**Kick-off memo: tracked disaster response robot**

Our inspection crews are called to plants after fires, leaks and collapses, before people may go in. They need a remotely driven tracked robot with a six-axis arm and a gripper, to look round, read gauges, measure gas and move small things. We build our own field equipment and will make two a year. Crews must be able to repair it with hand tools.

**Getting about**
- Climb and descend stairs of 40°, and cross rubble without hanging up on its belly.
- Pass a 600 mm aisle, and turn on the spot on a landing 1 m square.
- Stay put on those stairs if power or the radio link is lost.
- 2 m/s on flat floors is wanted. If speed and stairs conflict, stairs come first.
- Ready to run, no more than 35 kg, so that two people can carry it.

**Arm and hand**
- Carry 2 kg at full reach.
- Grasp things up to 1.3 m above the floor.
- Hold objects up to 80 mm across whose shape nobody knows beforehand: valve handles, broken pipe, rubble.

**Power and equipment**
- 24.5 V supply from our 10 Ah packs (182 × 66 × 52 mm), exchanged on site; 400 W of traction power in all.
- 30 minutes of normal use on a charge.
- It carries our carbon dioxide meter (40 × 28 × 185 mm) and our mini PC (111 × 115 × 48 mm, VESA 75 holes), besides cameras and a laser scanner.
- Dry sites, with much dust and grit.

**Money**
Aim for 60,000 euros in parts and materials for each robot. There is no budget for moulds or other tooling at this volume. Processes and suppliers are open.

The designer's answer:

**What 40° of stairs asks of a track**

My mass tally soon runs over 35 kg, so I size the drive at 41 kg with payload, or 402 N. On the stairs each track needs 402 × sin 40° / 2 = 129 N, plus an allowance of 30 N for belt drag: 159 N. A pivot turn at a friction of 0.6, with 480 mm of track on the ground and 234 mm between the tracks' middles, asks 0.6 × 402 × 480 / (4 × 234) + 30 = 154 N.

At 2 m/s the stair would take 318 W a track. The brief allows 200 W. One fixed ratio can't serve both wishes, and a gearbox that shifts adds mass and parts, so stairs win.

**A belly made of track**

Two narrow tracks beside a central hull are lighter, but the hull lands on rubble and the tracks spin free. I make the belts 186 mm wide, so that they cover 372 of the 430 mm across the side plates. Only a narrow spine lies between them. The axles are 480 mm apart. Sponge grousers 18 mm high fall toward the middle.

A rigid track long enough for stairs would not turn on a 1 m landing. Four short sub-tracks therefore swing about the main axles. Stretched out, they make the robot about 950 mm long; folded, it is 663 mm. Each sweeps a radius of 168 + 66 = 234 mm. Two together need 468 mm, less than the axle distance, so the two on each side lie in one plane and never meet. Longer ones would need two planes and more width.

**One ratio, one motor a track**

Each track has a brushed 200 W motor, a 26:1 planetary gearhead and a belt stage of 20 to 30 teeth: 39:1 in all. At the rated 10.5 A the drum gets 10.5 × 0.0385 × 39 × 0.8 = 12.6 N m. On the belt's pitch radius of 63.7 mm that is 198 N, against the 159 N needed. The 20 A limit gives 377 N. Speed is 5,700 / 39 = 146 rpm, or 0.97 m/s.

A power-off brake of 0.5 N m on each motor holds 0.5 × 39 / 0.0637 = 306 N a track.

The motors are too long for one bay, so they lie crosswise through the spine, one at each end.

**A servo inside every drum**

Lifting the robot on two sub-tracks loads each with 201 N × 0.168 m = 34 N m. A 200 W servo gives 44.7 N m, and 65 at its peak. Beside the track it would cost width; inside the drum it costs none. It stands on a turned carrier, bolted through an axle plate to the spine. Its 42CrMo4 shaft passes through a hollow sleeve to the sub-track's frame. The 14 mm hexagon at its end is the weakest place, at about 130 MPa under 65 N m.

The sleeve turns with the drum and drives the sub-track's belt, so these belts need no motors. Each drum runs on two 40 × 52 × 7 bearings. A wave washer at the outer one takes up the length scatter of a printed drum.

The drums are PA12, printed with their teeth. Turned and milled metal drums would weigh more, and moulds are ruled out.

**Flat plates for two robots a year**

Spine, sides, bulkheads and floors are laser-cut aluminium, joined by sawn blocks and tapped in jigs. Hubs, sleeves and housings are turned. Sub-track pulleys are acetal, and small housings are printed nylon. No piece needs a mould.

The belts run over closed floors and roofs; foam walls and vent filters are meant to keep dust out of the bays. One bay takes the drive pack, the other a separate pack and the mini PC on a tray with VESA 75 holes.

**An arm that holds 2 kg far out**

The grasp lies about 1.2 m from the shoulder. With estimated arm masses, the shoulder bears (2 × 1.2 + 2.0 × 1.05 + 1.7 × 0.6 + 0.8 × 0.25) × 9.81 = 56 N m. The same 200 W servo again offers 44.7 N m lasting and 65 for short. A larger one would add mass and a second spare, so this model manages short holds only. The elbow needs about 26 N m of the same 44.7.

The shoulder stands 55 mm off the yaw axis, which raises the moment there to about 60 N m. On a 40° slope, with the arm stretched across it, yaw needs 60 × sin 40° = 39 N m. A 100 W servo through 44 and 76 teeth gives 42. The elbow's brake will eat into that margin: yaw must be worked out anew with weighed parts, and may need a smaller pinion. A crossed roller bearing of 95 mm carries the turret.

The upper arm has two unlike members. The left one, 6 mm thick, takes the torque from the servo horns. At its row of two screw holes, 65 N m makes 65,000 / 1,971 mm³ = 33 MPa. The holes' notch effect and fatigue come on top; the laminate's grade has to be chosen for both. The right one, 12 mm thick, is pocketed and closed by a bonded cover, and takes most of the twist. Its bearings stand 3,830 N × 32.7 mm / 2 = 63 N m of tilt, against about 34 expected.

Members and forearm are phenolic laminate: about half aluminium's density, and far cheaper than carbon laminate, which would be stiffer. The cost aim decides this.

**Three small servos at the wrist**

With the fingers wide open, pitch needs about 9.1 N m and yaw 4.6, by estimate. On a thin object the fingers reach 32 mm further, which adds 0.6 to each. A 20 W servo gives 5.1, and 7.5 at its peak. Pitch therefore has a 2:1 gear pair, for 9.9 N m. That is barely over the 9.7 estimated, so the hand has to be weighed, and a higher ratio fitted if it is heavier. The roll servo hangs under the yaw axis instead of ahead of it, which keeps the hand's lever short and yaw close to its lasting rating.

**Fingers for unknown shapes**

Flat jaws touch an odd shape at two points; fingers with driven joints need many motors. I use chains of six nylon beads and a tip on a wire. Slack, they curl up to 10 mm round the object. Then a reel pulls the wire and the beads lock. At 3 N m on a radius of 6.25 mm the reel pulls 480 N, or 240 N a finger. Parallel links open the hand to 99 mm.

**Cables through a turning turret**

Foot and turret are only 85 mm deep. A cable straight through would twist by 170° / 0.085 m = 2,000° per metre. A bought capsule slip ring takes supply and data instead. The hand's roll axis has a slip ring too; at the arm's other joints the cables hang in free loops.

Every outlet of the power board has a fuse and a plug. The stop button, a lost link or the computer's watchdog drops the contactor and sets the track brakes.

**Building it and getting back in**

1. The four drum modules are built on the bench and bolted to the spine plates.
2. Seven blocks and the arm's foot join the halves.
3. Floors, electronics and roofs follow, then belts and side plates. The tracks are tightened before the spine's ends are closed.
4. The sub-tracks go on, and the finished arm is lowered onto its bearing.

The arm comes off after eight screws, a cable clip and three plugs. A pack comes out behind a hatch of six screws, with the sub-tracks swung clear.

**Check against the brief**

The model doesn't have the servo brakes and the shoulder spring asked for below. Both hold up its release.

- Stairs of 40°: thrust met, 198 N against 159 N a track. Grip of the grousers, balance on the steps, and rubble: to be tested.
- 600 mm aisle: met, 525 mm over the screw heads.
- 1 m landing: met, 846 mm across the corners, with sub-tracks folded and the arm kept inside.
- Staying put: missed. The track brakes hold 306 N against 129 N, but arm and sub-tracks have no holding brakes and sink when power drops. The whole robot on stairs is to be tested. First the swing, yaw, shoulder and elbow servos need power-off brakes; room for these in drums, turret and arm, their mass and price have to be worked out.
- 2 m/s: missed, at 0.97 m/s. A ratio of 19:1 would reach it, but leave 96 N for the stairs; both together need a shifting gearbox. Does the buyer want one?
- 35 kg: missed, at about 38.6 kg by tally. The four swing servos alone weigh 3.4 kg, and brakes and shoulder spring will add to the tally. Question to the buyer: may the arm be carried separately? That takes off at least 2.0 + 1.7 + 0.8 = 4.5 kg and leaves 38.6 − 4.5 = 34.1, plus the brakes in the drums: to be weighed.
- 2 kg at full reach: missed as a lasting load, since 56 N m is above the shoulder's 44.7; short holds lie under its peak. A spring centred on the upright arm, with 25 N m when it is level, must leave the servo 56 + 0.6 − 25 = 32, before the elbow's brake is added; its seat at the shoulder is still to be found. The wrist's yaw can also pass its lasting 5.1 slightly, at 5.2 with its axis level; for long holds the computer must keep that axis upright, where the weight doesn't turn it. The fingers close with 3 / 2 / 0.065 = 23 N each, so their hold on 2 kg is to be tested. At a friction of 0.5 they bear 2 × 0.5 × 23 = 23 N against 20, and dust lowers that. For such a load the computer must therefore keep the hand level and rolled by 90°, so that the weight lies on the lower finger, which takes 20 × 0.065 = 1.3 of the 3 N m. The model has neither rule yet.
- Grasp at 1.3 m: met with the hand pointing upward, 1.44 m with the fingers wide open. With the hand level and hanging under the wrist it is about 1.07 m. Turned over, so that it stands above the wrist, the hand reaches 1.22 m when level and 1.32 m when tilted up by 20°. The rule for 2 kg must allow that tilt, at which 20 × sin 20° = 7 N pull along the fingers: to be tested.
- Objects of 80 mm: met for size, 99 mm. Hold on odd shapes: to be tested.
- 24.5 V and 400 W: met, with a 24.5 V pack and 2 × 200 W of motors.
- 30 minutes: to be tested. An estimated mean of 16 A gives 37 minutes; heavy use at 40 A gives 15.
- Meter, PC and packs: met for size, each has its seat; cameras and scanner are fitted too. To be asked of the buyer: do the packs have the off-centre socket, and the meter the four M3 threads, that these seats need?
- Dust: to be tested. The servos have no rated seals; their horns need covers or seals, which the model lacks.
- Hand-tool repair: met for exchanging modules; bonded dowels need a day to cure.
- 60,000 euros: not costed; the parts list has to be priced before release. Phenolic laminate, printed drums, plate work and one servo type in six places serve it.

Two more points need proof: the arm's stiffness in phenolic, and the transfer belt, which bears about 500 N at 20 A.

design.py (build123d, millimetres) builds the pieces and their assembly, and ends with product, the parts list, where each made piece names the folder of its shop programs. Part 1 of 5:

FILE: design.py
"""Tracked rescue robot: two body-wide tracks, four swinging sub-tracks, a six-axis arm and a wire-jamming gripper."""

import math
from collections import defaultdict
from contextlib import contextmanager
from functools import cache

from build123d import *


def circle(radius, count, start=0):
    return [(radius * math.cos(a), radius * math.sin(a)) for a in (math.radians(start + k * 360 / count) for k in range(count))]


def grid(width, height, x=0, y=0):
    """The corners of a rectangle about (x, y); two points if it has no width or no height."""
    return sorted({(x + i * width / 2, y + j * height / 2) for i in (-1, 1) for j in (-1, 1)})


def pitch_radius(teeth):
    return teeth * BELT_PITCH / (2 * math.pi)


def belt_centres(big, small, length):
    """The distance of two pulleys at which a belt of that length is taut."""
    step, centres = pitch_radius(big) - pitch_radius(small), length / 3
    for _ in range(20):
        slant = math.asin(step / centres)
        centres = (length - (big + small) * BELT_PITCH / 2 - 2 * step * slant) / (2 * math.cos(slant))
    return centres


# Metric threads, ISO 273 clearance holes, and the edge break of turned pieces
PITCH = {2: 0.4, 2.5: 0.45, 3: 0.5, 4: 0.7, 5: 0.8, 6: 1}
CLEAR = {2: 2.4, 2.5: 2.9, 3: 3.4, 4: 4.5, 5: 5.5, 6: 6.6}
COUNTERSINK = 2.24  # ISO 10642 head, in diameters
BORE_M4 = (8, 4.4)  # counterbore for ISO 4762 M4
LEAD_IN = 0.4

YAW, LEAN, ELBOW, WRIST_PITCH, WRIST_YAW, OPENING = -10, 5, -33, -49, -2, 60

# Tracks: T10 belts, each as (teeth of the big pulley, of the small one, length)
BELT_PITCH, BELT_BACK, BELT_LAND, TOOTH_H, TOOTH_TIP, TOOTH_ROOT = 10, 1, 1, 2.5, 3.5, 5.3
GROOVE_R, GROOVE_DEPTH, GROOVE_FLANK = 2.1, 3.5, 25  # T10 groove with a round bottom
MAIN_BELT, SUB_BELT = (40, 40, 1360), (40, 24, 660)
TRANSFER_BELT = (30, 20, 500)
BELT_IN, BELT_W, SUB_BELT_W, TRANSFER_W = 24, 186, 25, 16
SPONGE, GROUSER_H, GROUSER_T = 9, 18, 15
GROUSER_LOW, GROUSER_FLAT = 8, 74  # height at the centre strip; length of the full-height part
SUB_GROUSER_TOP, SUB_GROUSER_R = 11, 5
MAIN_PAIRS, SUB_PAIRS = 17, 9
AXLE = belt_centres(*MAIN_BELT) / 2
FLIPPER_L = belt_centres(*SUB_BELT)
MOTOR_Y = belt_centres(*TRANSFER_BELT) - AXLE
AXLE_Z = pitch_radius(MAIN_BELT[0]) + BELT_BACK + SPONGE + GROUSER_H

# Stations across the body, from its centre plane
SPINE_IN, SPINE_T = 18, 4
SPINE_OUT = SPINE_IN + SPINE_T
CARRIER_AT, HUB_AT, SERVO_AT, SLEEVE_AT, SLEEVE_END, END_FLOAT = 27, 46, 60, 195, 240, 1
SIDE_IN, SIDE_T = 212, 3
SIDE_OUT = SIDE_IN + SIDE_T
FLIPPER_IN, FLIPPER_T, FLIPPER_GAP = 226, 3, 27
FLIPPER_OUT = FLIPPER_IN + FLIPPER_T + FLIPPER_GAP
FLIPPER_MID = FLIPPER_OUT - FLIPPER_GAP / 2

# Ball bearings: bore, outside, width
B6808, B6803, B6800 = (40, 52, 7), (17, 26, 5), (10, 19, 5)
SEAT_6808, SEAT_6803, SEAT_6800 = B6808[1] - 0.02, B6803[1] - 0.01, B6800[1] - 0.04  # N7, M7, and tighter in acetal
JOURNAL_6808, JOURNAL_6800 = (size[0] + 0.01 for size in (B6808, B6800))  # k5
SLIDE_6808, SLIDE_6803, LOOSE_SEAT_6808 = B6808[0] - 0.02, B6803[0] - 0.02, B6808[1] + 0.02  # g6 and H7: in the drums, the ring that stands still slides
DOWEL = (4, 12)  # ISO 8734; one end slides into a servo, the other is bonded into a made piece
DOWEL_M6, DOWEL_SOCKET = DOWEL[0] + 0.01, (DOWEL[0] + 0.03, DOWEL[1] / 2 + 1)  # the pin as ground, and the servo's F7 hole
DOWEL_SEAT = DOWEL[0] + 0.1  # H7 in the made piece, with room for each pin to stand where the servo's hole puts it
SHOULDER_6808, LIP_6808, SHOULDER_6803, LIP_6803 = 43.5, 47.5, 19.6, 23  # each touches one ring only

# Servos of 200 W and 100 W
BIG, BIG_L, YAW_SERVO_L, BIG_NOSE, BIG_NOSE_L, BIG_HORN, HORN_PROUD = 54, 126, 108, 50, 30, 44, 4
BIG_CORNERS, BIG_HORN_HOLES, HORN_PILOT, REAR_PILOT = grid(42, 42), circle(18, 6, 30), 12, 20
HORN_DOWELS, REAR_DOWELS = circle(18, 3), circle(18, 2)
BIG_ROWS, BIG_ROW_FROM, BIG_ROW_PITCH = 42, 18, 10  # two rows of M3 holes along the flanks that have the sockets
BIG_SIDE_HOLES = grid(28, 72, y=48)  # across, and from the rear face
BIG_SOCKET, REAR_SOCKET = (7, 16, 14, 15), (12, 6, 6)  # height, width, length, and its middle from the rear face; width, height, depth
# Wrist servos of 20 W
SMALL, SMALL_L, SMALL_NOSE, SMALL_NOSE_L, IDLER_T = 42, 84, 34, 18, 4
SMALL_HORN_HOLES, SMALL_MOUNT = circle(12, 6), grid(24, 24)
SMALL_MID = (SMALL_L - IDLER_T) / 2
TONGUE_AT, TONGUE_HOLES = 33, grid(14, 30)
SMALL_SOCKET = (4, 14, 10, 6)
# Hand servos: width, length, height; the horn's axis from the front end, and its diameter; the holes in the case, and in the horn
GRIP_SERVO, GRIP_HOLES, GRIP_HORN_HOLES = ((33.5, 58.5, 44), 13.75, 26), grid(27, 0, y=-40), circle(11, 4)
# Gearmotor
GEARHEAD, MOTOR, BRAKE, ENCODER = (52, 65), (50, 108), (46, 25), (41, 30, 20)
MOTOR_PILOT, MOTOR_SHAFT, MOTOR_KEY, MOTOR_HOLES = 32, (12, 29.5), (4, 20), circle(20, 4, 45)

# Spine
BODY_R, STRIP_T, STRIP_END = 70, 2, 154
BLOCK_L, BLOCK_H, BLOCK_SCREWS = 30, 14, 16
TOP_BLOCKS, BOTTOM_BLOCKS = (-184, -40, 70, 184), (-170, 0, 170)  # the nose strips unscrew clear of yaw gear and radio
BLOCK_Z = BODY_R - BLOCK_H / 2
CARRIER_HOLES, CARRIER_PILOT, CARRIER_BORE, AXLE_WINDOW = circle(15.5, 6), 18, 14, 24
AXLE_PLATE, AXLE_BOLTS, AXLE_TRAVEL = (78, 78, CARRIER_AT - SPINE_OUT), 62, 4  # the idle drums slide to tighten the tracks
AXLE_HOLES = grid(AXLE_BOLTS, AXLE_BOLTS)
JACK, JACK_HOLES, JACK_AXIS, JACK_SCREW, JACK_BACK = (10, 28, 8), grid(0, 18), 4.3, 20, 10  # its middle lies so far behind the screw's tip
DRAW_BAR, DRAW_BLOCK, DRAW_AT, DRAW_SCREW = (12, 74, 10), (10, 28, 10), AXLE + 52, 30
MOTOR_PLATE, MOTOR_PLATE_HOLES, MOTOR_TRAVEL, MOTOR_WINDOW = (80, 60, 6), grid(66, 44), 3, 55
SPINE_WINDOWS = [(0, 30, 140, 36), (-46, -30, 44, 36), (62, -30, 32, 36)]  # middle and size
POD_SLOT, POD_SLOT_AT, POD_SCREWS = (44, 20, 3), -10, grid(0, 29, x=-3)

# Bays inside the track loops
BULKHEAD_Y, BULKHEAD_T, BAY_H, BULKHEAD_RAIL = 160, 8, 56, 15
BULKHEAD_L = SIDE_IN - SPINE_OUT
BULKHEAD_HOLES = grid(2 * BULKHEAD_Y, 2 * BAY_H - BULKHEAD_RAIL)
DECK_T, DECK_L, DECK_W, DECK_MID = 3, 330, BULKHEAD_L - 0.4, BELT_IN + BELT_W / 2  # floor and roof
SKI_R, SKI_ANGLE, SKI_L = 30, 25, 13  # their ends turn away from the belt's teeth
TAPE_W, TAPE_T, TAPE_PUNCH, DECK_SPAN = 180, 1, 8, 66
TAB, TAB_PLAY, TAB_SILL = (12, 2.8), 0.3, (22, 6)  # tabs carry floor and roof in spine and side plate
WALL_T, BELT_SLIT = 3, (25, 8, 37)  # length, width and height of the slits for the transfer belt
DECK_HOLES = grid(DECK_SPAN, 2 * BULKHEAD_Y)
GEAR_X, TRAY_Y, RELAY_Y, BATTERY_Y = 130, -95, 73, 12
FLOOR_TABS, ROOF_TABS = (BATTERY_Y - 47, BATTERY_Y + 47), (BATTERY_Y,)
TRAY_HOLES = grid(75, 75)  # VESA 75
TRAY, TRAY_WINDOW, TRAY_EARS = (138, 114, 3), (54, 96), grid(126, 106)
RELAY_HOLES, IMU_HOLES, IMU_X = grid(64, 0), grid(0, 36), 55
RESISTOR, RESISTOR_FOOT, RESISTOR_HOLES, RESISTOR_AT = (65, 27, 24), (47, 3), grid(35, 37), (110, 122)  # the floor is its heat sink
THERMISTOR = (12, 6, 3)  # on the middle of a track motor's can
BATTERY, LINER_T, PAD_WINDOW = (182, 66, 52), 3, (24, 16)
PACK_GRIP, PACK_FINGER = (4, 36, 32), 22  # a tab with a finger hole
PACK_SOCKET = {"right": (12, 8), "left": (-12, 8)}  # off centre, so that each pack mates in its own bay only, and one way up
BATTERY_Z, BATTERY_AT = BATTERY[2] / 2 + LINER_T - BAY_H, SPINE_OUT + LINER_T
DOCK_FLANGE, DOCK_BOSS, DOCK_NOSE, DOCK_OUTLET, DOCK_HOLES = (34, 14, 2), (18, 12, 13), (15.8, 8, 15), 8, grid(25, 0)
HOOD_T, HOOD_W, HOOD_H, HOOD_FLANGE, HOOD_L = 1.5, 66.6, 58.3, 13, 168
HOOD_HOLES, HOOD_WINDOW, HOOD_WINDOWS = grid(140, 84), (64, 32, 6), grid(78, 0)
HATCH, HATCH_OPENING, HATCH_Z, HATCH_PAD = (308, 112, 2), (288, 96), -7, (56, 48, 10)
HATCH_HOLES, VENT, VENT_AT, VENT_FILTER = grid(298, 72) + grid(0, 104), (56, 4), 105, (64, 66, SIDE_T)
VENTS = [(s * VENT_AT + x, 0) for s in (1, -1) for x in range(-25, 26, 10)]
BOARD_T, DRIVER_BOARD, DRIVER_HOLES, POWER_BOARD = 1.6, (120, 84), grid(91, 53), (150, 110)
POWER_HOLES = grid(140, 100) + grid(140, 0) + grid(0, 50, y=25)
DRIVER_PLUGS = {"supply": (-40, -6), "motor": (50, -6), "encoder": (28, 36), "thermistor": (44, 36), "bus in": (-20, 36), "bus out": (-34, 36),
                "brake supply": (48, -36), "brake": (34, -36)}
OUTLET_X, OUTLET_TOP, OUTLET_PITCH = 50, 24, 18
OUTLETS = {-1: ("right front", "left front", "right rear", "left rear"), 1: ("near driver", "far driver", "shoulder", "elbow")}
POWER_PLUGS = {name: (s * OUTLET_X, OUTLET_TOP - k * OUTLET_PITCH) for s, names in OUTLETS.items() for k, name in enumerate(names)}
POWER_PLUGS |= {"battery": (-13, 40), "contactor": (5, 40), "dump": (42, -47), "resistor": (9, -33), "watchdog": (-6, 22), "bus": (-58, 40), "start": (-46, 49),
                "stop": (24, 49), "coil": (35, 49), "far brake": (46, 49), "near brake": (57, 49)}
PEG_D, PEG_AT, PEG_SPANS = 3, 3, {**dict.fromkeys([*OUTLETS[-1], "shoulder"], 16), "elbow": 21.7}  # Molex Mega-Fit headers
DRIVER_STANDOFF, CLINCH_HOLE = 8, 4.2

# Drum module; turned pieces are (diameter, length) steps outside, then inside, then the z at which they start
HUB_DISC, HUB_T, HUB_BOSS, HUB_CIRCLE = 112.6, 4, 60, 51
HUB_HOLES, TRANSFER_HOLES = circle(HUB_CIRCLE, 5), circle(36.5, 3, 90)
DRUM_BORE, DRUM_L, DRUM_WEB_AT, DRUM_WEB, DRUM_BOSS, INSERT = 113, 162, 154, 5, (11, 15), (5, 4, 8)
SLEEVE_HOLES, SLEEVE_END_HOLES = circle(27, 4, 45), circle(16.5, 3, 90)
HOUSING_D, HOUSING_PILOT, HOUSING_CIRCLE, NUT_RING = 86, 56, 36.5, (84, 64, 5)
HOUSING_HOLES, SIDE_JACK = circle(HOUSING_CIRCLE, 3, 90), AXLE - HOUSING_D / 2
HEX, HEX_L, FLIPPER_HUB_HOLES = 14, 14.5, circle(20, 4, 45)
CARRIER = [(CARRIER_PILOT - 0.04, 4), (SLIDE_6808, HUB_AT - CARRIER_AT), (SHOULDER_6808, 9), (74, 5), (REAR_PILOT - 0.04, 1.5)], [(CARRIER_BORE, 38.5)], -4
NECK_L = HUB_AT - B6808[2] - CARRIER_AT
NECK_SPACER = [(SHOULDER_6808, NECK_L)], [(B6808[0] + 0.1, NECK_L)], 0
CABLE_BUSH = [(17, 1.5), (CARRIER_BORE, 8)], [(8, 9.5)], -1.5
INNER_HUB = [(HUB_BOSS - 0.06, B6808[2]), (HUB_DISC, HUB_T)], [(SEAT_6808, B6808[2]), (LIP_6808, HUB_T)], -B6808[2]
SLEEVE_NECK, SLEEVE_HEX = B6808[0] - 0.1, 36
SLEEVE = [(64, 5), (SHOULDER_6808, SIDE_IN - SLEEVE_AT - 5), (JOURNAL_6808, 8), (SLEEVE_NECK, SLEEVE_END - SIDE_IN - 8)], [(SEAT_6803, B6803[2]), (LIP_6803, 35), (SEAT_6803, B6803[2])], 0
HOUSING_T, WAVE, WAVE_HIGH, WAVE_FREE = 8, (51.6, 46, 0.5), 2, 4.2  # a wave washer takes up the printed drum's scatter and growth, 0.7 either way
HOUSING_SEAT = B6808[2] + WAVE_HIGH
HOUSING = [(HOUSING_PILOT - 0.3, SIDE_T), (HOUSING_D, HOUSING_T)], [(LOOSE_SEAT_6808, HOUSING_SEAT), (LIP_6808, SIDE_T + HOUSING_T - HOUSING_SEAT)], -SIDE_T
SWING_SHAFT = [(BIG_HORN + 2, 4), (SHOULDER_6803, 5 - END_FLOAT), (SLIDE_6803, SLEEVE_END - SLEEVE_AT + 2 * END_FLOAT + HEX_L)], [(HORN_PILOT, 2.5)], 0
TRANSFER_T, TRANSFER_AT = 18, 37
PULLEY_AT, PULLEY_BORE_L, PULLEY_WASHER = 5, 25, (20, 4.3, 1.5)  # the shaft ends 0.5 under the washer, so that the screw clamps the pulley on its shoulder
MOTOR_PULLEY = [(20, 9), (70, 2), (2 * (pitch_radius(TRANSFER_BELT[1]) - BELT_LAND), TRANSFER_T)], [(MOTOR_SHAFT[0], PULLEY_BORE_L), (PULLEY_WASHER[0] + 2, 4)], 0
TRANSFER_PULLEY = [(2 * (pitch_radius(TRANSFER_BELT[0]) - BELT_LAND), TRANSFER_T)], [(HUB_BOSS, TRANSFER_T)], 0

# Sub-track
FLIPPER_R, FLIPPER_TIP_R, TIP_TRAVEL, TIP_THREAD = BODY_R, 45, 4, 11
PULLEY_W, ROOT_WEB, ROOT_HOLES, TIP_HOLES = 20, (7.5, 3), (24, circle(37, 6)), (16, circle(21.5, 6))
ROOT_PULLEY = [(2 * (pitch_radius(SUB_BELT[0]) - BELT_LAND), PULLEY_W)], [(27, sum(ROOT_WEB)), (102, PULLEY_W - sum(ROOT_WEB))], 0
TIP_PULLEY = [(2 * (pitch_radius(SUB_BELT[1]) - BELT_LAND), PULLEY_W)], [(SEAT_6800, B6800[2]), (16, 10), (SEAT_6800, B6800[2])], 0
TIP_AXLE = [(JOURNAL_6800, 8.5), (12.5, 10), (JOURNAL_6800, 8.5)], [], 0
TIP_SPACER = [(12.5, 3.4)], [(10.1, 3.4)], 0
FLIPPER_HUB = [(24, 8), (52, 7)], [(13.8, 15)], 0
BUSH_SEAT, INNER_PLATE_HOLES, KEY_HOLE = 46, (30, circle(45, 6, 30)), (8, circle(HOUSING_CIRCLE, 1, 30))
FLIPPER_BUSH = [(BUSH_SEAT + 0.08, FLIPPER_T), (50, 2.5)], [(SLEEVE_NECK + 0.3, FLIPPER_T + 2.5)], 0
SHOE_FROM, SHOE_TO, SHOE_WINDOW = 68, 126, (46, 56)
SHOE_HOLES = grid(0, 72, x=(SHOE_FROM + SHOE_TO) / 2)

# Turret; heights from the underside of the yaw gear
YAW_Y, YAW_Z = 125, 87
# A capsule slip ring on the yaw axis takes the arm's supply and data into the turret; its flange lies under the foot
CAPSULE, CAPSULE_FLANGE, CAPSULE_HOLES = (25, 66), (35, 35, 2.5), grid(27, 27)
CAPSULE_OUTLET = (16, 15, 17)  # width, reach from the axis, height
CAPSULE_ROTOR, CAPSULE_PIN = (18, 19, 8), (4, 24, 4)  # diameter, length over the housing and in it; the cross pin's diameter, length and height
FOOT_L, FOOT_H, FOOT_CHANNEL, GEAR_SEAT, GEAR_HOLES = 58, 53, (20, 18), (29, 2.5), grid(22, 32)
FOOT_BORE, CAPSULE_CLEAR = CAPSULE[0] + 0.1, CAPSULE[0] + 0.6
FOOT_HOLES = grid(40, 20, y=-35)
YAW_MODULE, YAW_TEETH, PINION_TEETH, BACKLASH = 1.5, 76, 44, 0.1
YAW_CENTRES = YAW_MODULE * (YAW_TEETH + PINION_TEETH) / 2
SLEW, SLEW_AT, SLEW_PATH, SLEW_INNER_HOLES, SLEW_OUTER_HOLES = (35, 95, 15), 8, 66, circle(22.5, 8, 22.5), circle(41.5, 8, 22.5)
PLATFORM_AT, PLATFORM_T, PLATFORM_BOSS, PLATFORM_BORE, RISER_H = 24, 8, 58, 22, 22
YAW_FACE, PINION_FACE = (4, 16), (8, 18)  # where the teeth begin and end
YAW_GEAR = [(GEAR_SEAT[0] - 0.04, 2), (100, YAW_FACE[0]), (YAW_MODULE * (YAW_TEETH + 2), YAW_FACE[1] - YAW_FACE[0])], [(CAPSULE_CLEAR, 9), (72, 1), (SLEW[1], 8)], -2
PINION_WEB = PINION_FACE[0] + 4  # a disc of 4 mm joins hub and rim
PINION = [(BIG_HORN + 2, PINION_FACE[0]), (YAW_MODULE * (PINION_TEETH + 2), PINION_FACE[1] - PINION_FACE[0])], [(HORN_PILOT, PINION_WEB), (48, PINION_FACE[1] - PINION_WEB)], 0
PLATFORM_TOP = PLATFORM_AT + PLATFORM_T
PLATFORM_OUTLINE = [(-120, -31), (30, -31), (52, 6), (142, 6), (142, 42), (76, 42), (76, 84), (57, 84), (57, 117), (-33, 117), (-33, 31), (-120, 31)]
LINER_L, LINER_SLOT = 18, (CAPSULE_PIN[0] + 0.2, 6)  # width and depth of the slot that takes the slip ring's cross pin
CABLE_LINER = [(PLATFORM_BORE + 0.08, LINER_L), (27, 2)], [(CAPSULE_ROTOR[0] + 1, LINER_L + 2)], -LINER_L
HOME_R, HOME_ANGLE, HOME_VANE, HOME_SWITCH, HOME_GAP = 51, 17, (6.6, 2), (4, 26), 1
HOME_AT = circle(HOME_R, 1, HOME_ANGLE)
GUARD_GAP, GUARD_WALL, GUARD_TOP, GUARD_MOUTH, GUARD_THREAD = 2, 2.5, 4, 44, 5
GUARD_ENDS, GUARD_HOLES = (-45, -50), grid(0, 44, x=-51)  # of its flange and its skirt
CAP, CAP_H, CAP_SKIRT, CAP_WALL, CAP_NOTCH = 58, 24, 6, 1.8, (9, 11)
ANGLED_PLUG = (14, 14, 10)  # under the cap
METER, METER_AT, METER_HOLES, HOLDER_H, HOLDER_WALL, HOLDER_PLAY = (40, 28, 185), (119, 24), grid(20, 0), 21, 2, 0.3
METER_WINDOWS, METER_PROBE = ((22, 38, 160), (22, 36, 92)), (20, 29, 3)  # width, height, middle; diameter, length, offset
METER_PLUG, METER_PLUG_AT, METER_SCREWS = (10, 24, 11), 40, grid(0, 8, -12, 8)
DEPTH_CAMERA, DEPTH_AT, DEPTH_HOLES = (90, 25, 25), (12, 104), grid(45, 0)
USB_HUB_SIZE, USB_HUB_X, USB_HUB_HOLES = (24, 34, 10), 35, grid(0, BIG_ROWS)
USB_HUB_PORTS = {name: (0, 12 - 8 * k) for k, name in enumerate(("computer", "depth camera", "gas meter", "sensor head"))}
# The slip ring's three cables are clamped on both sides of it; those of its rotor end in plugs that pass through the liner
CLIP_D, CLIP_W, CLIP_T, CLIP_LINER, CLIP_BEND, CLIP_GAP, CLIP_HOLE = 15, 12, 0.8, 1.5, 1.5, 0.2, 5.3  # DIN 3016
CLIP_REACH, CLIP_END, CLIP_RUN, CLIP_ARC, CLIP_WIDE = 16, 22, 6.7, 293, 14.4
CLIP_HIGH, CLIP_LEGS = CLIP_D / 2 + CLIP_LINER + CLIP_T, 2 * CLIP_T + CLIP_GAP
SPINE_CLIP_HOLE, RACK_CLIP_HOLE = (5, 5), (31, CLIP_REACH)
RACK_OUTLINE, RACK_T = [(-17, 34), (22, 34), (22, -9), (40, -9), (40, 34), (67, 34), (67, 76), (-17, 76)], 4
COUPLER, COUPLER_PLUG, COUPLER_AT, COUPLER_HOLES = (18, 15, 11), (14, 15, 8), (4, 52), grid(0, 23)

# Arm; x from the yaw axis
SHOULDER_Y, UPPER_L, FORE_L = 55, 505, 455
SHOULDER_Z = PLATFORM_TOP + BIG / 2
HORN_X, MEMBER_W, LEFT_T, RIGHT_T, STUB_T = -53, 50, 6, 12, 4
REAR_X = HORN_X + BIG_L
RIGHT_X = REAR_X + STUB_T + 1
STRUTS, STRUT_D, COLLAR_FLOOR = (100, UPPER_L / 2, UPPER_L - 100), 6, 2
STRUT_L = RIGHT_X - HORN_X - 2 * COLLAR_FLOOR
COLLAR = [(12, 8)], [(CLEAR[3], COLLAR_FLOOR), (STRUT_D + 0.1, 8 - COLLAR_FLOOR)], 0
RIGHT_POCKET, RIGHT_RIB, RIGHT_END, RIGHT_EYE = (36, 9), 18, 38, 58
# The right member takes most of the upper arm's twist, up to 34 N m, through a crossed roller bearing of 63 N m at each end; both rings are clamped
ROLLER, ROLLER_PATH, ROLLER_NIP, ROLLER_SHOULDER, ROLLER_LIP = (25, 41, 8), 32.7, 0.05, 30, 35  # each seat is shorter than its ring by the nip
ROLLER_SEAT, ROLLER_JOURNAL, ROLLER_AT = ROLLER[1] + 0.01, ROLLER[0] - 0.01, RIGHT_T - ROLLER[2] + ROLLER_NIP  # H7 and g6
RETAINER, RETAINER_HOLES = (RIGHT_EYE, ROLLER_LIP, 4), circle(24.5, 8, 22.5)
STUB_CAP, STUB_CAP_HOLES = (ROLLER_SHOULDER, 0, 3), circle(8.5, 4)
COVER, COVER_PLAY = (UPPER_L - 2 * RIGHT_END + 10, 44, 1.5), 0.2
FORE_X, TUBE_W, TUBE_WALL, TUBE_R = 15, 40, 2, 3
TUBE_D = SMALL + 2 * TUBE_WALL
BRACKET, BRACKET_SPIGOT, SPIGOT_WALL = (88, 54, 8), 28, 6
BRACKET_X = REAR_X - 48
STRAP, STRAP_SCREWS = (56, 19, 2), 5
TUBE_AT = BIG / 2 + BRACKET[2]
TUBE_L = FORE_L + SMALL / 2 - TUBE_AT
CLAMP_PLATE, TUBE_NOTCH = (34, 26, 2), (SMALL + 1, 3.5)
TUBE_HOLES, TUBE_SLOT, TUBE_SLOTS = grid(14, 14, y=14), (28, 11), (48, TUBE_L - 120)

# Wrist. The servo at the forearm's tip turns the pitch yoke through a gear pair, about an axle under it
WRIST_MODULE, WRIST_TEETH, WRIST_FACE, PITCH_HUB_T, PITCH_HUB_HOLES = 1, (36, 72), 6, 7, circle(15, 6)
PITCH_CENTRES, PITCH_SPAN, PITCH_REACH, PITCH_YOKE_T = WRIST_MODULE * sum(WRIST_TEETH) / 2, 94, 82, 4
PITCH_HORN_X = FORE_X + TONGUE_AT - SMALL_L
WRIST_X = PITCH_HORN_X - PITCH_HUB_T + PITCH_SPAN / 2
PITCH_SEAT, PITCH_JOURNAL = [(B6800[1] - 0.01, B6800[2]), (16, PITCH_HUB_T - B6800[2])], (B6800[0] - 0.01, B6800[2])  # M7 and g6
PITCH_PINION = [(WRIST_MODULE * (WRIST_TEETH[0] + 2), WRIST_FACE)], [(15, WRIST_FACE)], 0
PITCH_HUB, PITCH_GEAR_HOLES = ([(38, PITCH_HUB_T)], PITCH_SEAT, 0), (12, circle(26, 9))
PITCH_GEAR = [(WRIST_MODULE * (WRIST_TEETH[1] + 2), WRIST_FACE), (38, PITCH_HUB_T - WRIST_FACE)], PITCH_SEAT, 0
PITCH_AXLE_D, PITCH_AXLE_AT, PITCH_OVERHANG = 14, TUBE_L - SMALL / 2 - PITCH_CENTRES, FORE_X - TUBE_W / 2 - PITCH_HORN_X
PITCH_AXLE = ([PITCH_JOURNAL, (12.5, 1), (PITCH_AXLE_D, PITCH_OVERHANG - 4), (22, 3), (PITCH_AXLE_D - 0.06, PITCH_SPAN - 2 * PITCH_HUB_T - PITCH_OVERHANG - 1), (12.5, 1), PITCH_JOURNAL],
              [], -B6800[2])
PITCH_WINDOW, PITCH_WINDOW_AT = (44, 20), 46
YOKE_T, YOKE_W, YOKE_REACH, YOKE_BEND, SHIM_T = 3, 40, 36, 4, 5
YOKE_SPAN = SMALL_L + IDLER_T
WRIST_L = PITCH_REACH + PITCH_YOKE_T + SHIM_T + SMALL / 2
CRADLE_T, CRADLE_GAP, FLANGE_AT = 3, 5, 46  # the roll servo hangs under the yaw axis, which keeps the hand's lever short
ROLL_DROP = YOKE_SPAN / 2 + YOKE_T + CRADLE_T + CRADLE_GAP + SMALL / 2
SLIP_RING, SLIP_ROTOR, SLIP_BORE, SLIP_PEG = 56, 45.6, 36, 20

# Sensor head
HEAD, HEAD_R, HEAD_WALL = (60, 48, 15), 16, 2.5
HEAD_RISE, HEAD_NECK, HEAD_FOOT, HEAD_SCREWS = 78, 16, (36, 16, 3), grid(24, 0, y=-10)  # from the roll axis, so that the cameras look over the palm
HEAD_CAMERAS, CAMERA_HOLES, MIC_AT = (16, 35), grid(24, 0), (21, 18)
CAMERA, LENS_D, MIC = (30, 17, 12), 14, (6, 8)

# Hand; y from the roll flange
PALM_ROOT, PALM_ROOT_HOLES, PALM_T, PALM_W, PALM_L = (64, 8, GRIP_SERVO[0][2]), grid(48, 0, y=4), 3, 100, 72
HAND_MODULE, HAND_TEETH, GEAR_T, PIVOT_Y, CRANK_HUB = 1, 36, 5.5, 55, 30
CRANK_X = HAND_MODULE * HAND_TEETH / 2
LINK_L, LINK_W, LINK_T, LINK_STEP, LINK_PLAY, PIVOT_D = 65, 10, 3, 26, 0.2, 5
PALM_TOP = PALM_ROOT[2] / 2 + PALM_T
LINK_Z = PALM_TOP + LINK_PLAY
PIVOT_L, PIVOT_FLANGE = LINK_T + 2 * LINK_PLAY, 1.6
PIVOT_BUSH = [(PIVOT_D - 0.05, PIVOT_L), (8, PIVOT_FLANGE)], [(3.2, PIVOT_L + PIVOT_FLANGE)], 0
LINK_POST_D, FINGER_IN, CARRIER_T = 7, 14, 12

# Jamming fingers, all. Slack, a chain of beads curls 10 mm deep round the work. At its rated torque the reel pulls each wire with 240 N,
# and 180 N reach the finger: each joint then holds 0.7 N m, and the chain, propped at its tip, 65 N.
BEAD_D, BEAD_PITCH, BEADS, BEAD_BORE, BEAD_SEAT, BEAD_RELIEF, BEAD_SWIVEL, WIRE_D = 20, 10, 6, 2, 16, 13, 20, 1.5
SPRING_D, SPRING_WIRE, SPRING_COILS, SPRING_L, SPRING_FREE, SPRING_SEAT = 10, 2, 5, 22, 22.2, 3  # 64 N/mm
GRIP_RING, TRUNNION, TRUNNION_AT, TRUNNION_TRAVEL = (18, 1.8), 5, 5, 7  # ISO 3601 ring
FINGER_D = GRIP_RING[0] + 2 * GRIP_RING[1]
BEAD_AT = CARRIER_T / 2 + math.sqrt(BEAD_D**2 - BEAD_SEAT**2) / 2
TIP_AT, GRASP_AT = BEAD_AT + BEADS * BEAD_PITCH, BEAD_AT + 4 * BEAD_PITCH
NIPPLE_AT, SPRING_AT = TIP_AT + 4, SPRING_SEAT - CARRIER_T / 2 - SPRING_L
BACK_WALL, BACK_FOOT, BACK_HOLES, FINGER_PAD, PAD_SQUEEZE = 3, (48, 5), grid(0, 38, x=8), (48, 20, 15), 0.3
BACK_ROOM, BACK_FLOOR = FINGER_D / 2 + 0.3, FINGER_D / 2 + FINGER_PAD[2] - PAD_SQUEEZE
CLOSED = math.degrees(math.asin((FINGER_D / 2 + FINGER_IN - CRANK_X) / LINK_L))
REEL, REEL_ANGLE, REEL_TURN, SET_SCREW = [(28, 2), (11, 6), (16, 3)], 15, 40, (4, 5)
REEL_L, REEL_WIRE_R = sum(length for _, length in REEL), (REEL[1][0] + WIRE_D) / 2
SHEATH_STOP, SHEATH_STOP_HOLES, SHEATH_EAR, SHEATH_D = (46, 10), grid(34, 0, y=-16), 10, 3
REEL_WIRE_AT = SHEATH_STOP[1] / 2 - LINK_PLAY
ADJUSTER_HEAD, ADJUSTER_THREAD, ADJUSTER_OUT = (8, 7), 12, 5

# Fittings on the centre strip; x from the axle toward the nose, y up
POD_BACK, POD_FACE, POD_TOP, POD_LIP, POD_WALL, POD_CAMERA = -36, 43, 90, 57, 2.5, 78
STOP_AT, LAMP_AT, LAMP_LEAD, LAMP, LAMP_HOLES = -18, 11, 6, (22, 36, 27), grid(0, 20)
SCANNER, SCANNER_Y, SCANNER_HOLES = (50, 65), -87, grid(0, 36)
RADIO, RADIO_Y, RADIO_FOOT_Y, RADIO_HOLES = (44, 72, 34), -152, -135, grid(24, 24)
STRIP_TOP = BODY_R + STRIP_T
LIP_H, LIP_SCREWS, LIP_SCREWS_AT = 16.5, 24, 11  # the top strip's front end stands up against the arm's foot
BUTTONS_AT = {"main": (-8, 34), "start": (8, 14)}
CHARGE_AT = (0, -12)

UP, DOWN = (Align.CENTER, Align.CENTER, Align.MIN), (Align.CENTER, Align.CENTER, Align.MAX)
FLIP = Rot(180, 0, 0)


# Places and features that many pieces share


def facing(origin, z, x):
    return Location(Plane(origin, x_dir=x, z_dir=z))


def over(points, z=0, frame=Location()):
    """Places for holes or screws that go down from the level z."""
    return [frame * Pos(x, y, z) for x, y in points]


def under(points, z=0, frame=Location()):
    """Places for holes or screws that go up from the level z."""
    return [frame * Pos(x, y, z) * FLIP for x, y in points]


def shifted(points, x=0, y=0):
    return [(u + x, v + y) for u, v in points]


def drilled(places, d, depth):
    with Locations(*places):
        Cylinder(d / 2, depth, align=DOWN, mode=Mode.SUBTRACT)


def tapped(places, m, depth):
    """A blind thread, drilled three pitches deeper."""
    drilled(places, m, depth)
    drilled(places, m - PITCH[m], depth + 3 * PITCH[m])


def countersunk(places, m, depth):
    drilled(places, CLEAR[m], depth)
    with Locations(*places):
        Cone(m / 2, COUNTERSINK * m / 2, (COUNTERSINK - 1) * m / 2, align=DOWN, mode=Mode.SUBTRACT)


def counterbored(places, depth):
    drilled(places, CLEAR[4], depth)
    drilled(places, *BORE_M4)


def stepped(steps, z, side):
    """The (r, z) corners along a stepped outside (side 1) or bore (side -1), with its edges chamfered."""
    points = []
    for k, (d, length) in enumerate(steps):
        r = d / 2
        before, after = (side * (d - steps[n][0]) if 0 <= n < len(steps) else 9 for n in (k - 1, k + 1))
        low, high = (LEAD_IN * (step > 1.5 and length > 2 and d > 4) for step in (before, after))
        points += [(r - side * low, z), (r, z + low)] if low else [(r, z)]
        z += length
        points += [(r, z - high), (r - side * high, z)] if high else [(r, z)]
    return points


def half_section(outside, bore, start):
    """Outside and inside of a turned piece, both from its lower end up; a short bore is blind."""
    outer, inner = stepped(outside, start, 1), stepped(bore, start, -1)
    if not inner:
        inner = [(0, start), (0, outer[-1][1])]
    elif inner[-1][1] < outer[-1][1] - 0.01:
        floor = inner[-1][1]
        inner = [p for p in inner if p[1] < floor - 1] + [(bore[-1][0] / 2, floor), (0, floor), (0, outer[-1][1])]
    return outer, inner


def turned(steps):
    outer, inner = half_section(*steps)
    with BuildSketch(Plane.XZ) as section:
        Polygon(*outer, *inner[::-1], align=None)
    return section.sketch


def pulley_groove(teeth):
    """The groove that faces +x on a T10 pulley."""
    centre, flank = pitch_radius(teeth) - BELT_LAND - GROOVE_DEPTH + GROOVE_R, math.radians(GROOVE_FLANK)
    root = (centre - GROOVE_R * math.sin(flank), GROOVE_R * math.cos(flank))
    mouth = (root[0] + GROOVE_DEPTH, root[1] + GROOVE_DEPTH * math.tan(flank))
    return mouth, root, (centre - GROOVE_R, 0)


def pulley_grooves(teeth, z=0):
    mouth, root, bottom = pulley_groove(teeth)
    with BuildSketch() as groove:
        with BuildLine():
            ThreePointArc(root, bottom, (root[0], -root[1]))
            Polyline(root, mouth, (mouth[0], -mouth[1]), (root[0], -root[1]))
        make_face()
    with BuildSketch(Plane.XY.offset(z)) as grooves:
        with PolarLocations(0, teeth):
            add(groove.sketch)
    return grooves.sketch


def gear_gaps(module, teeth, z=0):
    """The gaps between 20 degree involute teeth, with one tooth on +x."""
    pitch, pressure = module * teeth / 2, math.radians(20)
    base, root, past = pitch * math.cos(pressure), pitch - 1.25 * module, pitch + 1.1 * module
    involute = lambda r: math.sqrt(max(r / base, 1) ** 2 - 1) - math.acos(min(base / r, 1))
    half = lambda r: math.pi / (2 * teeth) + BACKLASH / (2 * pitch) + involute(r) - involute(pitch)
    flank = [(r * math.cos(half(r)), r * math.sin(half(r))) for r in (root, (root + pitch) / 2, pitch, past)]
    other = [(x, -y) for x, y in flank]
    with BuildSketch() as gap:
        with BuildLine():
            Spline(*flank)
            Spline(*other)
            Line(flank[0], other[0])
            Line(flank[-1], other[-1])
        make_face()
    with BuildSketch(Plane.XY.offset(z)) as gaps:
        with PolarLocations(0, teeth, 180 / teeth):
            add(gap.sketch)
    return gaps.sketch

def belt_point(belt, s, h):
    """x, y and outward angle of the point h outside the pitch line, s along it from the back of the big pulley over the top."""
    s %= belt[2]
    if s > belt[2] / 2:
        x, y, angle = belt_point(belt, belt[2] - s, h)
        return x, -y, -angle
    big, small, centres = pitch_radius(belt[0]), pitch_radius(belt[1]), belt_centres(*belt)
    slant = math.asin((big - small) / centres)
    wrap, run = big * (math.pi / 2 + slant), centres * math.cos(slant)
    along = min(max((s - wrap) / run, 0), 1)
    angle = math.pi - min(s, wrap) / big - max(s - wrap - run, 0) / small
    r = big + (small - big) * along + h
    return along * centres + r * math.cos(angle), r * math.sin(angle), math.degrees(angle)


def two_rounds(big, small, centres):
    """The outline that is drawn taut round two circles."""
    slant = math.asin((big - small) / centres)
    a, b = (big * math.sin(slant), big * math.cos(slant)), (centres + small * math.sin(slant), small * math.cos(slant))
    with BuildSketch() as outline:
        with BuildLine():
            Line(a, b)
            ThreePointArc(b, (centres + small, 0), (b[0], -b[1]))
            Line((b[0], -b[1]), (a[0], -a[1]))
            ThreePointArc((a[0], -a[1]), (-big, 0), a)
        make_face()
    return outline.sketch


# Spine and bays. Upright plates have x along the body, y up and z outward.


def block_holes(side):
    way = 1 if side == "right" else -1
    return [(way * y, BLOCK_Z) for y in TOP_BLOCKS] + [(way * y, -BLOCK_Z) for y in BOTTOM_BLOCKS] + shifted(FOOT_HOLES, way * YAW_Y, YAW_Z)


DOCK_AT = {side: (BATTERY_Y + y, BATTERY_Z + z) for side, (y, z) in PACK_SOCKET.items()}
DRAW_BLOCK_HOLES = shifted(JACK_HOLES, DRAW_AT)
TAB_SLOTS = [(y, s * (BAY_H + DECK_T / 2)) for s, tabs in ((-1, FLOOR_TABS), (1, ROOF_TABS)) for y in tabs]
TAB_SLOT = TAB[0] + 2 * TAB_PLAY, DECK_T + TAB_PLAY


def spine_plate(side):
    """The driven drum stands at -x, the idle one slides at +x."""
    with BuildPart() as plate:
        with BuildSketch():
            SlotCenterToCenter(2 * AXLE, 2 * BODY_R)
            for x, y, width, height in SPINE_WINDOWS:
                with Locations((x, y)):
                    RectangleRounded(width, height, 6, mode=Mode.SUBTRACT)
            with Locations(DOCK_AT[side]):
                RectangleRounded(DOCK_NOSE[0] + 1.2, DOCK_NOSE[1] + 1, 1, mode=Mode.SUBTRACT)
            with Locations((MOTOR_Y, 0), (-MOTOR_Y, 0)):
                SlotCenterToCenter(MOTOR_TRAVEL, MOTOR_WINDOW, mode=Mode.SUBTRACT)
            with Locations(*shifted(MOTOR_PLATE_HOLES, MOTOR_Y)):
                SlotCenterToCenter(MOTOR_TRAVEL, CLEAR[5], mode=Mode.SUBTRACT)
            with Locations(*shifted(AXLE_HOLES, AXLE)):
                SlotCenterToCenter(AXLE_TRAVEL, CLEAR[5], mode=Mode.SUBTRACT)
            with Locations(*TAB_SLOTS):
                Rectangle(*TAB_SLOT, mode=Mode.SUBTRACT)
        extrude(amount=SPINE_T)
        drilled(over(grid(2 * AXLE, 0), SPINE_T), AXLE_WINDOW, SPINE_T)
        drilled(over(shifted(AXLE_HOLES, -AXLE), SPINE_T), CLEAR[5], SPINE_T)
        drilled(over(BULKHEAD_HOLES, SPINE_T), CLEAR[4], SPINE_T)
        drilled(over(shifted(DOCK_HOLES, *DOCK_AT[side]), SPINE_T), 3, SPINE_T)
        countersunk(over(DRAW_BLOCK_HOLES, SPINE_T), 4, SPINE_T)
        countersunk(over(block_holes(side), SPINE_T), 5, SPINE_T)
    return plate.part


def make_right_spine_plate():
    with BuildPart() as plate:
        add(spine_plate("right"))
        drilled(under([SPINE_CLIP_HOLE]), 5, SPINE_T)
    return plate.part


def make_left_spine_plate():
    return spine_plate("left")


BLOCK_SIDE_TAPS = [facing((s * SPINE_IN, 0, 0), (s, 0, 0), (0, 1, 0)) for s in (1, -1)], 5, 10
BLOCK_TOP_TAPS = over(grid(0, BLOCK_SCREWS), BLOCK_H / 2), 3, BLOCK_H


def make_spine_block():
    with BuildPart() as block:
        Box(2 * SPINE_IN, BLOCK_L, BLOCK_H)
        tapped(*BLOCK_SIDE_TAPS)
        drilled(*BLOCK_TOP_TAPS)
    return block.part


NOSE_TOP_HOLES = [(TOP_BLOCKS[-1] + BLOCK_SCREWS / 2 - AXLE, 0)]
NOSE_BOTTOM_HOLES = grid(BLOCK_SCREWS, 0, x=BOTTOM_BLOCKS[-1] - AXLE) + [(BLOCK_SCREWS / 2 - AXLE, 0)]
NOSE_TOP, NOSE_BOTTOM = facing((0, STRIP_TOP, 0), (0, 1, 0), (1, 0, 0)), facing((0, -STRIP_TOP, 0), (0, -1, 0), (1, 0, 0))
BELLY_END = 0.3 - AXLE


def make_nose_strip():
    with BuildPart() as strip:
        with BuildSketch():
            Circle(STRIP_TOP)
            Circle(BODY_R, mode=Mode.SUBTRACT)
            split(bisect_by=Plane.YZ)
            for y, end in ((BODY_R, STRIP_END - AXLE), (-STRIP_TOP, BELLY_END)):
                with Locations((0, y)):
                    Rectangle(-end, STRIP_T, align=(Align.MAX, Align.MIN))
        extrude(amount=SPINE_OUT, both=True)
        with BuildSketch(Plane(NOSE_TOP)):
            with Locations((POD_SLOT_AT, 0)):
                RectangleRounded(*POD_SLOT)
        extrude(amount=-3 * STRIP_T, mode=Mode.SUBTRACT)
        drilled(over(NOSE_TOP_HOLES + POD_SCREWS, 0, NOSE_TOP) + over(NOSE_BOTTOM_HOLES, 0, NOSE_BOTTOM), CLEAR[3], STRIP_T)
    return strip.part


TOP_STRIP_HOLES = [p for y in TOP_BLOCKS[1:3] for p in grid(0, BLOCK_SCREWS, y=y)]
TOP_STRIP_REAR, TOP_STRIP_FRONT = 0.3 - STRIP_END, YAW_Y - FOOT_L / 2
LIP_FACE = facing((0, TOP_STRIP_FRONT - STRIP_T, LIP_SCREWS_AT), (0, -1, 0), (1, 0, 0))


def top_strip_holes():
    """Diameters and places."""
    return [(CLEAR[3], TOP_STRIP_HOLES + shifted(SCANNER_HOLES, y=SCANNER_Y) + shifted(RADIO_HOLES, y=RADIO_FOOT_Y)), (16, [(0, SCANNER_Y), (0, RADIO_FOOT_Y)]),
            (BUTTON_BARREL + 0.2, list(BUTTONS_AT.values())), (CHARGE_THREAD + 0.2, [CHARGE_AT])]


def make_top_strip():
    rear, front = TOP_STRIP_REAR, TOP_STRIP_FRONT
    with BuildPart() as strip:
        with BuildSketch(Plane.YZ) as side:
            Polygon((rear, 0), (front, 0), (front, LIP_H), (front - STRIP_T, LIP_H), (front - STRIP_T, STRIP_T), (rear, STRIP_T), align=None)
            for corner, radius in (((front - STRIP_T, STRIP_T), STRIP_T), ((front, 0), 2 * STRIP_T)):
                fillet(side.vertices().sort_by_distance(corner)[0], radius)
        extrude(amount=SPINE_OUT, both=True)
        for d, points in top_strip_holes():
            drilled(over(points, STRIP_T), d, STRIP_T)
        drilled(over(grid(LIP_SCREWS, 0), 0, LIP_FACE), CLEAR[4], STRIP_T)
    return strip.part


BULKHEAD_END_TAPS = [facing((x, s * (BAY_H - BULKHEAD_RAIL / 2), 0), (way, 0, 0), (0, 1, 0)) for x, way in ((0, -1), (BULKHEAD_L, 1)) for s in (1, -1)], 4, 12
BULKHEAD_EDGE_TAPS = [facing((x, s * BAY_H, 0), (0, s, 0), (1, 0, 0)) for x, _ in grid(DECK_SPAN, 0, x=DECK_MID - SPINE_OUT) for s in (1, -1)], 3, 9


def make_bulkhead():
    """x runs outward from the spine; the transfer belt passes through the open end."""
    height = 2 * (BAY_H - BULKHEAD_RAIL)
    with BuildPart() as bulkhead:
        with BuildSketch():
            Rectangle(BULKHEAD_L, 2 * BAY_H, align=(Align.MIN, Align.CENTER))
            with Locations((0, 0), (74, 0), (148, 0)):
                RectangleRounded(64, height, 8, mode=Mode.SUBTRACT)
        extrude(amount=BULKHEAD_T / 2, both=True)
        tapped(*BULKHEAD_END_TAPS)
        tapped(*BULKHEAD_EDGE_TAPS)
    return bulkhead.part


def make_dust_wall():
    """Closes a bulkhead toward the drum."""
    with BuildPart() as wall:
        with BuildSketch():
            Rectangle(BULKHEAD_L, 2 * BAY_H - 1, align=(Align.MIN, Align.CENTER))
        extrude(amount=WALL_T)
    return wall.part


def make_belt_wall():
    """At the driven end; the transfer belt runs through its slits."""
    with BuildPart() as wall:
        add(make_dust_wall())
        with BuildSketch():
            with Locations(*grid(0, 2 * BELT_SLIT[2])):
                RectangleRounded(2 * BELT_SLIT[0], BELT_SLIT[1], 1)
        extrude(amount=WALL_T, mode=Mode.SUBTRACT)
    return wall.part


def ski_section(below, thickness):
    """A strip that lies so far under z = 0, along y, with both ends turned up."""
    with BuildSketch(Plane.YZ) as section:
        with BuildLine():
            ends = []
            for depth in (below, below + thickness):
                flat = Line((0, -depth), (DECK_L / 2, -depth))
                bend = JernArc(flat @ 1, flat % 1, SKI_R + depth, SKI_ANGLE)
                ends.append((flat @ 0, PolarLine(bend @ 1, SKI_L, SKI_ANGLE) @ 1))
            for inner, outer in zip(*ends):
                Line(inner, outer)
        make_face()
        mirror(about=Plane.YZ)
    return section.sketch


def deck(tabs):
    """A closed plate about x = 0, with its face toward the bay at z = 0."""
    with BuildPart() as plate:
        extrude(ski_section(0, DECK_T), amount=DECK_W / 2, both=True)
        with Locations(*[(0, y) for y in tabs]):
            Box(DECK_W + 2 * TAB[1], TAB[0], DECK_T, align=DOWN)
        countersunk(under(DECK_HOLES, -DECK_T), 3, DECK_T)
    return plate.part


FLOOR_POST_HOLES = shifted(POWER_HOLES, GEAR_X - DECK_MID, TRAY_Y)
FLOOR_TAPPED_HOLES = shifted(HOOD_HOLES, y=BATTERY_Y) + shifted(RELAY_HOLES, GEAR_X - DECK_MID, RELAY_Y) + shifted(TRAY_EARS, GEAR_X - DECK_MID, TRAY_Y)
FLOOR_TAPPED_HOLES += shifted(RESISTOR_HOLES, RESISTOR_AT[0] - DECK_MID, RESISTOR_AT[1])


def make_floor():
    """The lower run of the belt slides on the tape under it."""
    with BuildPart() as floor:
        add(deck(FLOOR_TABS))
        countersunk(under(FLOOR_POST_HOLES, -DECK_T), 3, DECK_T)
        drilled(over(FLOOR_TAPPED_HOLES), 3, DECK_T)
    return floor.part


def make_roof():
    """Fitted the other way up; the upper run of the belt slides on it."""
    return deck(ROOF_TABS)


def make_computer_tray():
    """Comes out through the hatch with the computer on it."""
    with BuildPart() as tray:
        with BuildSketch():
            RectangleRounded(TRAY[0], TRAY[1], 4)
            RectangleRounded(*TRAY_WINDOW, 6, mode=Mode.SUBTRACT)
        extrude(amount=TRAY[2])
        countersunk(under(TRAY_HOLES), 3, TRAY[2])
        drilled(under(TRAY_EARS), CLEAR[3], TRAY[2])
    return tray.part


SIDE_JACK_HOLES = shifted(JACK_HOLES, SIDE_JACK - JACK_BACK)


def make_side_plate():
    with BuildPart() as plate:
        with BuildSketch():
            SlotCenterToCenter(2 * AXLE, 2 * BODY_R)
            with Locations((0, HATCH_Z)):
                RectangleRounded(*HATCH_OPENING, 6, mode=Mode.SUBTRACT)
            with Locations(*[(y, HATCH_Z - HATCH_OPENING[1] / 2) for y in FLOOR_TABS]):
                RectangleRounded(TAB_SILL[0], 2 * TAB_SILL[1], 3)
            with Locations(*TAB_SLOTS):
                Rectangle(*TAB_SLOT, mode=Mode.SUBTRACT)
            with Locations((AXLE, 0)):
                SlotCenterToCenter(AXLE_TRAVEL, HOUSING_PILOT, mode=Mode.SUBTRACT)
            with Locations(*shifted(HOUSING_HOLES, AXLE)):
                SlotCenterToCenter(AXLE_TRAVEL, CLEAR[4], mode=Mode.SUBTRACT)
        extrude(amount=SIDE_T)
        drilled(over([(-AXLE, 0)], SIDE_T), HOUSING_PILOT, SIDE_T)
        drilled(over(BULKHEAD_HOLES + SIDE_JACK_HOLES + shifted(HOUSING_HOLES, -AXLE), SIDE_T), CLEAR[4], SIDE_T)
        drilled(over(shifted(HATCH_HOLES, y=HATCH_Z), SIDE_T), 3, SIDE_T)
    return plate.part


def make_hatch():
    """Opens the whole bay: battery, fuses, boards and plugs. Its slots let the heat out."""
    with BuildPart() as hatch:
        with BuildSketch():
            RectangleRounded(HATCH[0], HATCH[1], 6)
            with Locations(*VENTS):
                SlotOverall(*VENT, rotation=90, mode=Mode.SUBTRACT)
        extrude(amount=HATCH[2])
        drilled(over(HATCH_HOLES, HATCH[2]), CLEAR[3], HATCH[2])
    return hatch.part


def make_hatch_pad():
    with BuildPart() as pad:
        with BuildSketch():
            RectangleRounded(HATCH_PAD[0], HATCH_PAD[1], 4)
        extrude(amount=HATCH_PAD[2])
    return pad.part


def make_vent_filter():
    """Open-cell foam behind a group of slots."""
    with BuildPart() as mat:
        with BuildSketch():
            RectangleRounded(VENT_FILTER[0], VENT_FILTER[1], 4)
        extrude(amount=VENT_FILTER[2])
    return mat.part


def make_end_pad():
    """Keeps the battery off the spine; the connector passes through the window. The left one is turned over."""
    with BuildPart() as pad:
        with BuildSketch():
            RectangleRounded(BATTERY[1], BATTERY[2], 3)
            with Locations(PACK_SOCKET["right"]):
                RectangleRounded(*PAD_WINDOW, 4, mode=Mode.SUBTRACT)
        extrude(amount=LINER_T)
    return pad.part


def make_battery_liner():
    with BuildPart() as liner:
        with BuildSketch():
            RectangleRounded(HOOD_L - 2 * LINER_T, HOOD_W - 2 * HOOD_T, 3)
        extrude(amount=LINER_T)
    return liner.part


HOOD_STANDOFFS, HOOD_IMU_HOLES = shifted(DRIVER_HOLES, GEAR_X - DECK_MID), shifted(IMU_HOLES, IMU_X - DECK_MID)


def make_battery_hood():
    """A hat section along x: the battery slides in under it, the driver board stands on it."""
    inner, outer, top, edge = HOOD_W / 2, HOOD_W / 2 + HOOD_T, HOOD_H + HOOD_T, HOOD_W / 2 + HOOD_T + HOOD_FLANGE
    with BuildPart() as hood:
        with BuildSketch(Plane.YZ) as section:
            Polygon((0, HOOD_H), (inner, HOOD_H), (inner, 0), (edge, 0), (edge, HOOD_T), (outer, HOOD_T), (outer, top), (0, top), align=None)
            for corners, radius in ((((inner, HOOD_H), (outer, HOOD_T)), HOOD_T), (((outer, top), (inner, 0)), 2 * HOOD_T)):
                fillet([v for v in section.vertices() if (round(v.X, 3), round(v.Y, 3)) in corners], radius)
            mirror(about=Plane.YZ)
        extrude(amount=HOOD_L / 2, both=True)
        with BuildSketch(Plane.XZ):
            with Locations(*shifted(HOOD_WINDOWS, y=top / 2)):
                RectangleRounded(*HOOD_WINDOW)
        extrude(amount=edge, both=True, mode=Mode.SUBTRACT)
        drilled(over(HOOD_HOLES, HOOD_T), CLEAR[3], HOOD_T)
        drilled(over(HOOD_STANDOFFS + HOOD_IMU_HOLES, top), CLINCH_HOLE, HOOD_T)
    return hood.part


JACK_FOOT_TAPS, JACK_TAPS = (under(JACK_HOLES), 4, JACK[2]), ([facing((-JACK[0] / 2, 0, JACK_AXIS), (-1, 0, 0), (0, 1, 0))], 4, JACK[0])


def make_jack_block():
    """Its screw pushes the outer end of an idle drum toward +x."""
    with BuildPart() as block:
        Box(*JACK, align=UP)
        drilled(*JACK_FOOT_TAPS)
        drilled(*JACK_TAPS)
    return block.part


DRAW_BAR_BOLTS, DRAW_BLOCK_TAPS = (under(grid(0, AXLE_BOLTS)), CLEAR[5], DRAW_BAR[2]), (under(JACK_HOLES), 4, DRAW_BLOCK[2])
DRAW_BAR_TAPS = [facing((DRAW_BAR[0] / 2, 0, DRAW_BAR[2] / 2), (1, 0, 0), (0, 1, 0))], 4, DRAW_BAR[0]
DRAW_BLOCK_SCREW = [facing((DRAW_BLOCK[0] / 2, 0, DRAW_BAR[2] / 2), (1, 0, 0), (0, 1, 0))], CLEAR[4], DRAW_BLOCK[0]


def make_draw_bar():
    """Sits on two bolts of an idle drum's axle plate, inside the spine."""
    with BuildPart() as bar:
        Box(*DRAW_BAR, align=UP)
        drilled(*DRAW_BAR_BOLTS)
        drilled(*DRAW_BAR_TAPS)
    return bar.part


def make_draw_block():
    """Its screw faces the spine's open end, and pulls the draw bar toward +x."""
    with BuildPart() as block:
        Box(*DRAW_BLOCK, align=UP)
        drilled(*DRAW_BLOCK_TAPS)
        drilled(*DRAW_BLOCK_SCREW)
    return block.part


def board(size, holes):
    with BuildPart() as laminate:
        with BuildSketch():
            RectangleRounded(*size, 3)
        extrude(amount=BOARD_T)
        drilled(over(holes, BOARD_T), 3.2, BOARD_T)
    return laminate.part


def make_driver_board():
    return board(DRIVER_BOARD, DRIVER_HOLES)


def make_power_board():
    """Each servo plug stands on two pegs."""
    with BuildPart() as laminate:
        add(board(POWER_BOARD, POWER_HOLES))
        for name, span in PEG_SPANS.items():
            x, y = POWER_PLUGS[name]
            drilled(over(grid(span, 0, x, y + math.copysign(PEG_AT, x)), BOARD_T), PEG_D, BOARD_T)
    return laminate.part


def make_front_pod():
    """Sits on a nose strip, with a camera behind its face."""
    with BuildPart() as pod:
        with BuildSketch() as side:
            Polygon((POD_BACK, 40), (POD_LIP, 40), (POD_LIP, POD_LIP - 5), (POD_FACE, POD_LIP + 4), (POD_FACE, POD_TOP), (POD_BACK, POD_TOP), align=None)
            fillet(side.vertices().group_by(Axis.Y)[-1], 3)
        extrude(amount=SPINE_OUT, both=True)
        with Locations((POD_BACK + POD_WALL, POD_TOP - POD_WALL)):
            Box(POD_FACE - POD_BACK - 2 * POD_WALL, POD_TOP, 2 * (SPINE_OUT - POD_WALL), align=(Align.MIN, Align.MAX, Align.CENTER), mode=Mode.SUBTRACT)
        with Locations(*over(POD_SCREWS, 0, NOSE_TOP)):
            Box(7, 11, POD_TOP - STRIP_TOP - 1, align=UP)
        with BuildSketch():
            with Locations((-AXLE / 2, 0)):
                SlotCenterToCenter(AXLE, 2 * STRIP_TOP)
        extrude(amount=2 * SPINE_OUT, both=True, mode=Mode.SUBTRACT)
        drilled(under(POD_SCREWS, 0, NOSE_TOP), 2.3, 11)
        drilled([POD_FRONT], LENS_D + 0.6, POD_WALL)
        drilled(over(CAMERA_HOLES, 0, POD_FRONT), CLEAR[2], POD_WALL)
    return pod.part


def make_rear_pod():
    """Carries the stop button and the lamp as well."""
    with BuildPart() as pod:
        add(make_front_pod())
        drilled(over([(STOP_AT, 0)], 0, POD_PANEL), STOP_D + 0.3, POD_WALL)
        drilled(over(shifted(LAMP_HOLES, LAMP_AT), 0, POD_PANEL), CLEAR[3], POD_WALL)
        drilled(over([(LAMP_LEAD, 0)], 0, POD_PANEL), 5, POD_WALL)
    return pod.part


POD_PANEL, POD_FRONT = facing((0, POD_TOP, 0), (0, 1, 0), (1, 0, 0)), facing((POD_FACE, POD_CAMERA, 0), (1, 0, 0), (0, 0, -1))


# Drum module, about the axle z


def make_axle_plate():
    """Takes the swing servo's torque into the spine."""
    with BuildPart() as plate:
        with BuildSketch():
            RectangleRounded(AXLE_PLATE[0], AXLE_PLATE[1], 8)
        extrude(amount=AXLE_PLATE[2])
        drilled([FLIP], CARRIER_PILOT, AXLE_PLATE[2])
        countersunk(under(CARRIER_HOLES), 5, AXLE_PLATE[2])
        drilled(under(AXLE_HOLES), 5, AXLE_PLATE[2])
    return plate.part


CARRIER_TAPS, CARRIER_SCREWS = (under(CARRIER_HOLES), 5, 13), (over(BIG_CORNERS, SERVO_AT - CARRIER_AT), CLEAR[4], CARRIER[0][3][1])
CARRIER_DOWELS = over(REAR_DOWELS, SERVO_AT - CARRIER_AT), DOWEL_SEAT, DOWEL[1] / 2 + 2


def make_servo_carrier():
    with BuildPart() as carrier:
        revolve(turned(CARRIER), axis=Axis.Z)
        tapped(*CARRIER_TAPS)
        drilled(*CARRIER_SCREWS)
        drilled(*CARRIER_DOWELS)
    return carrier.part
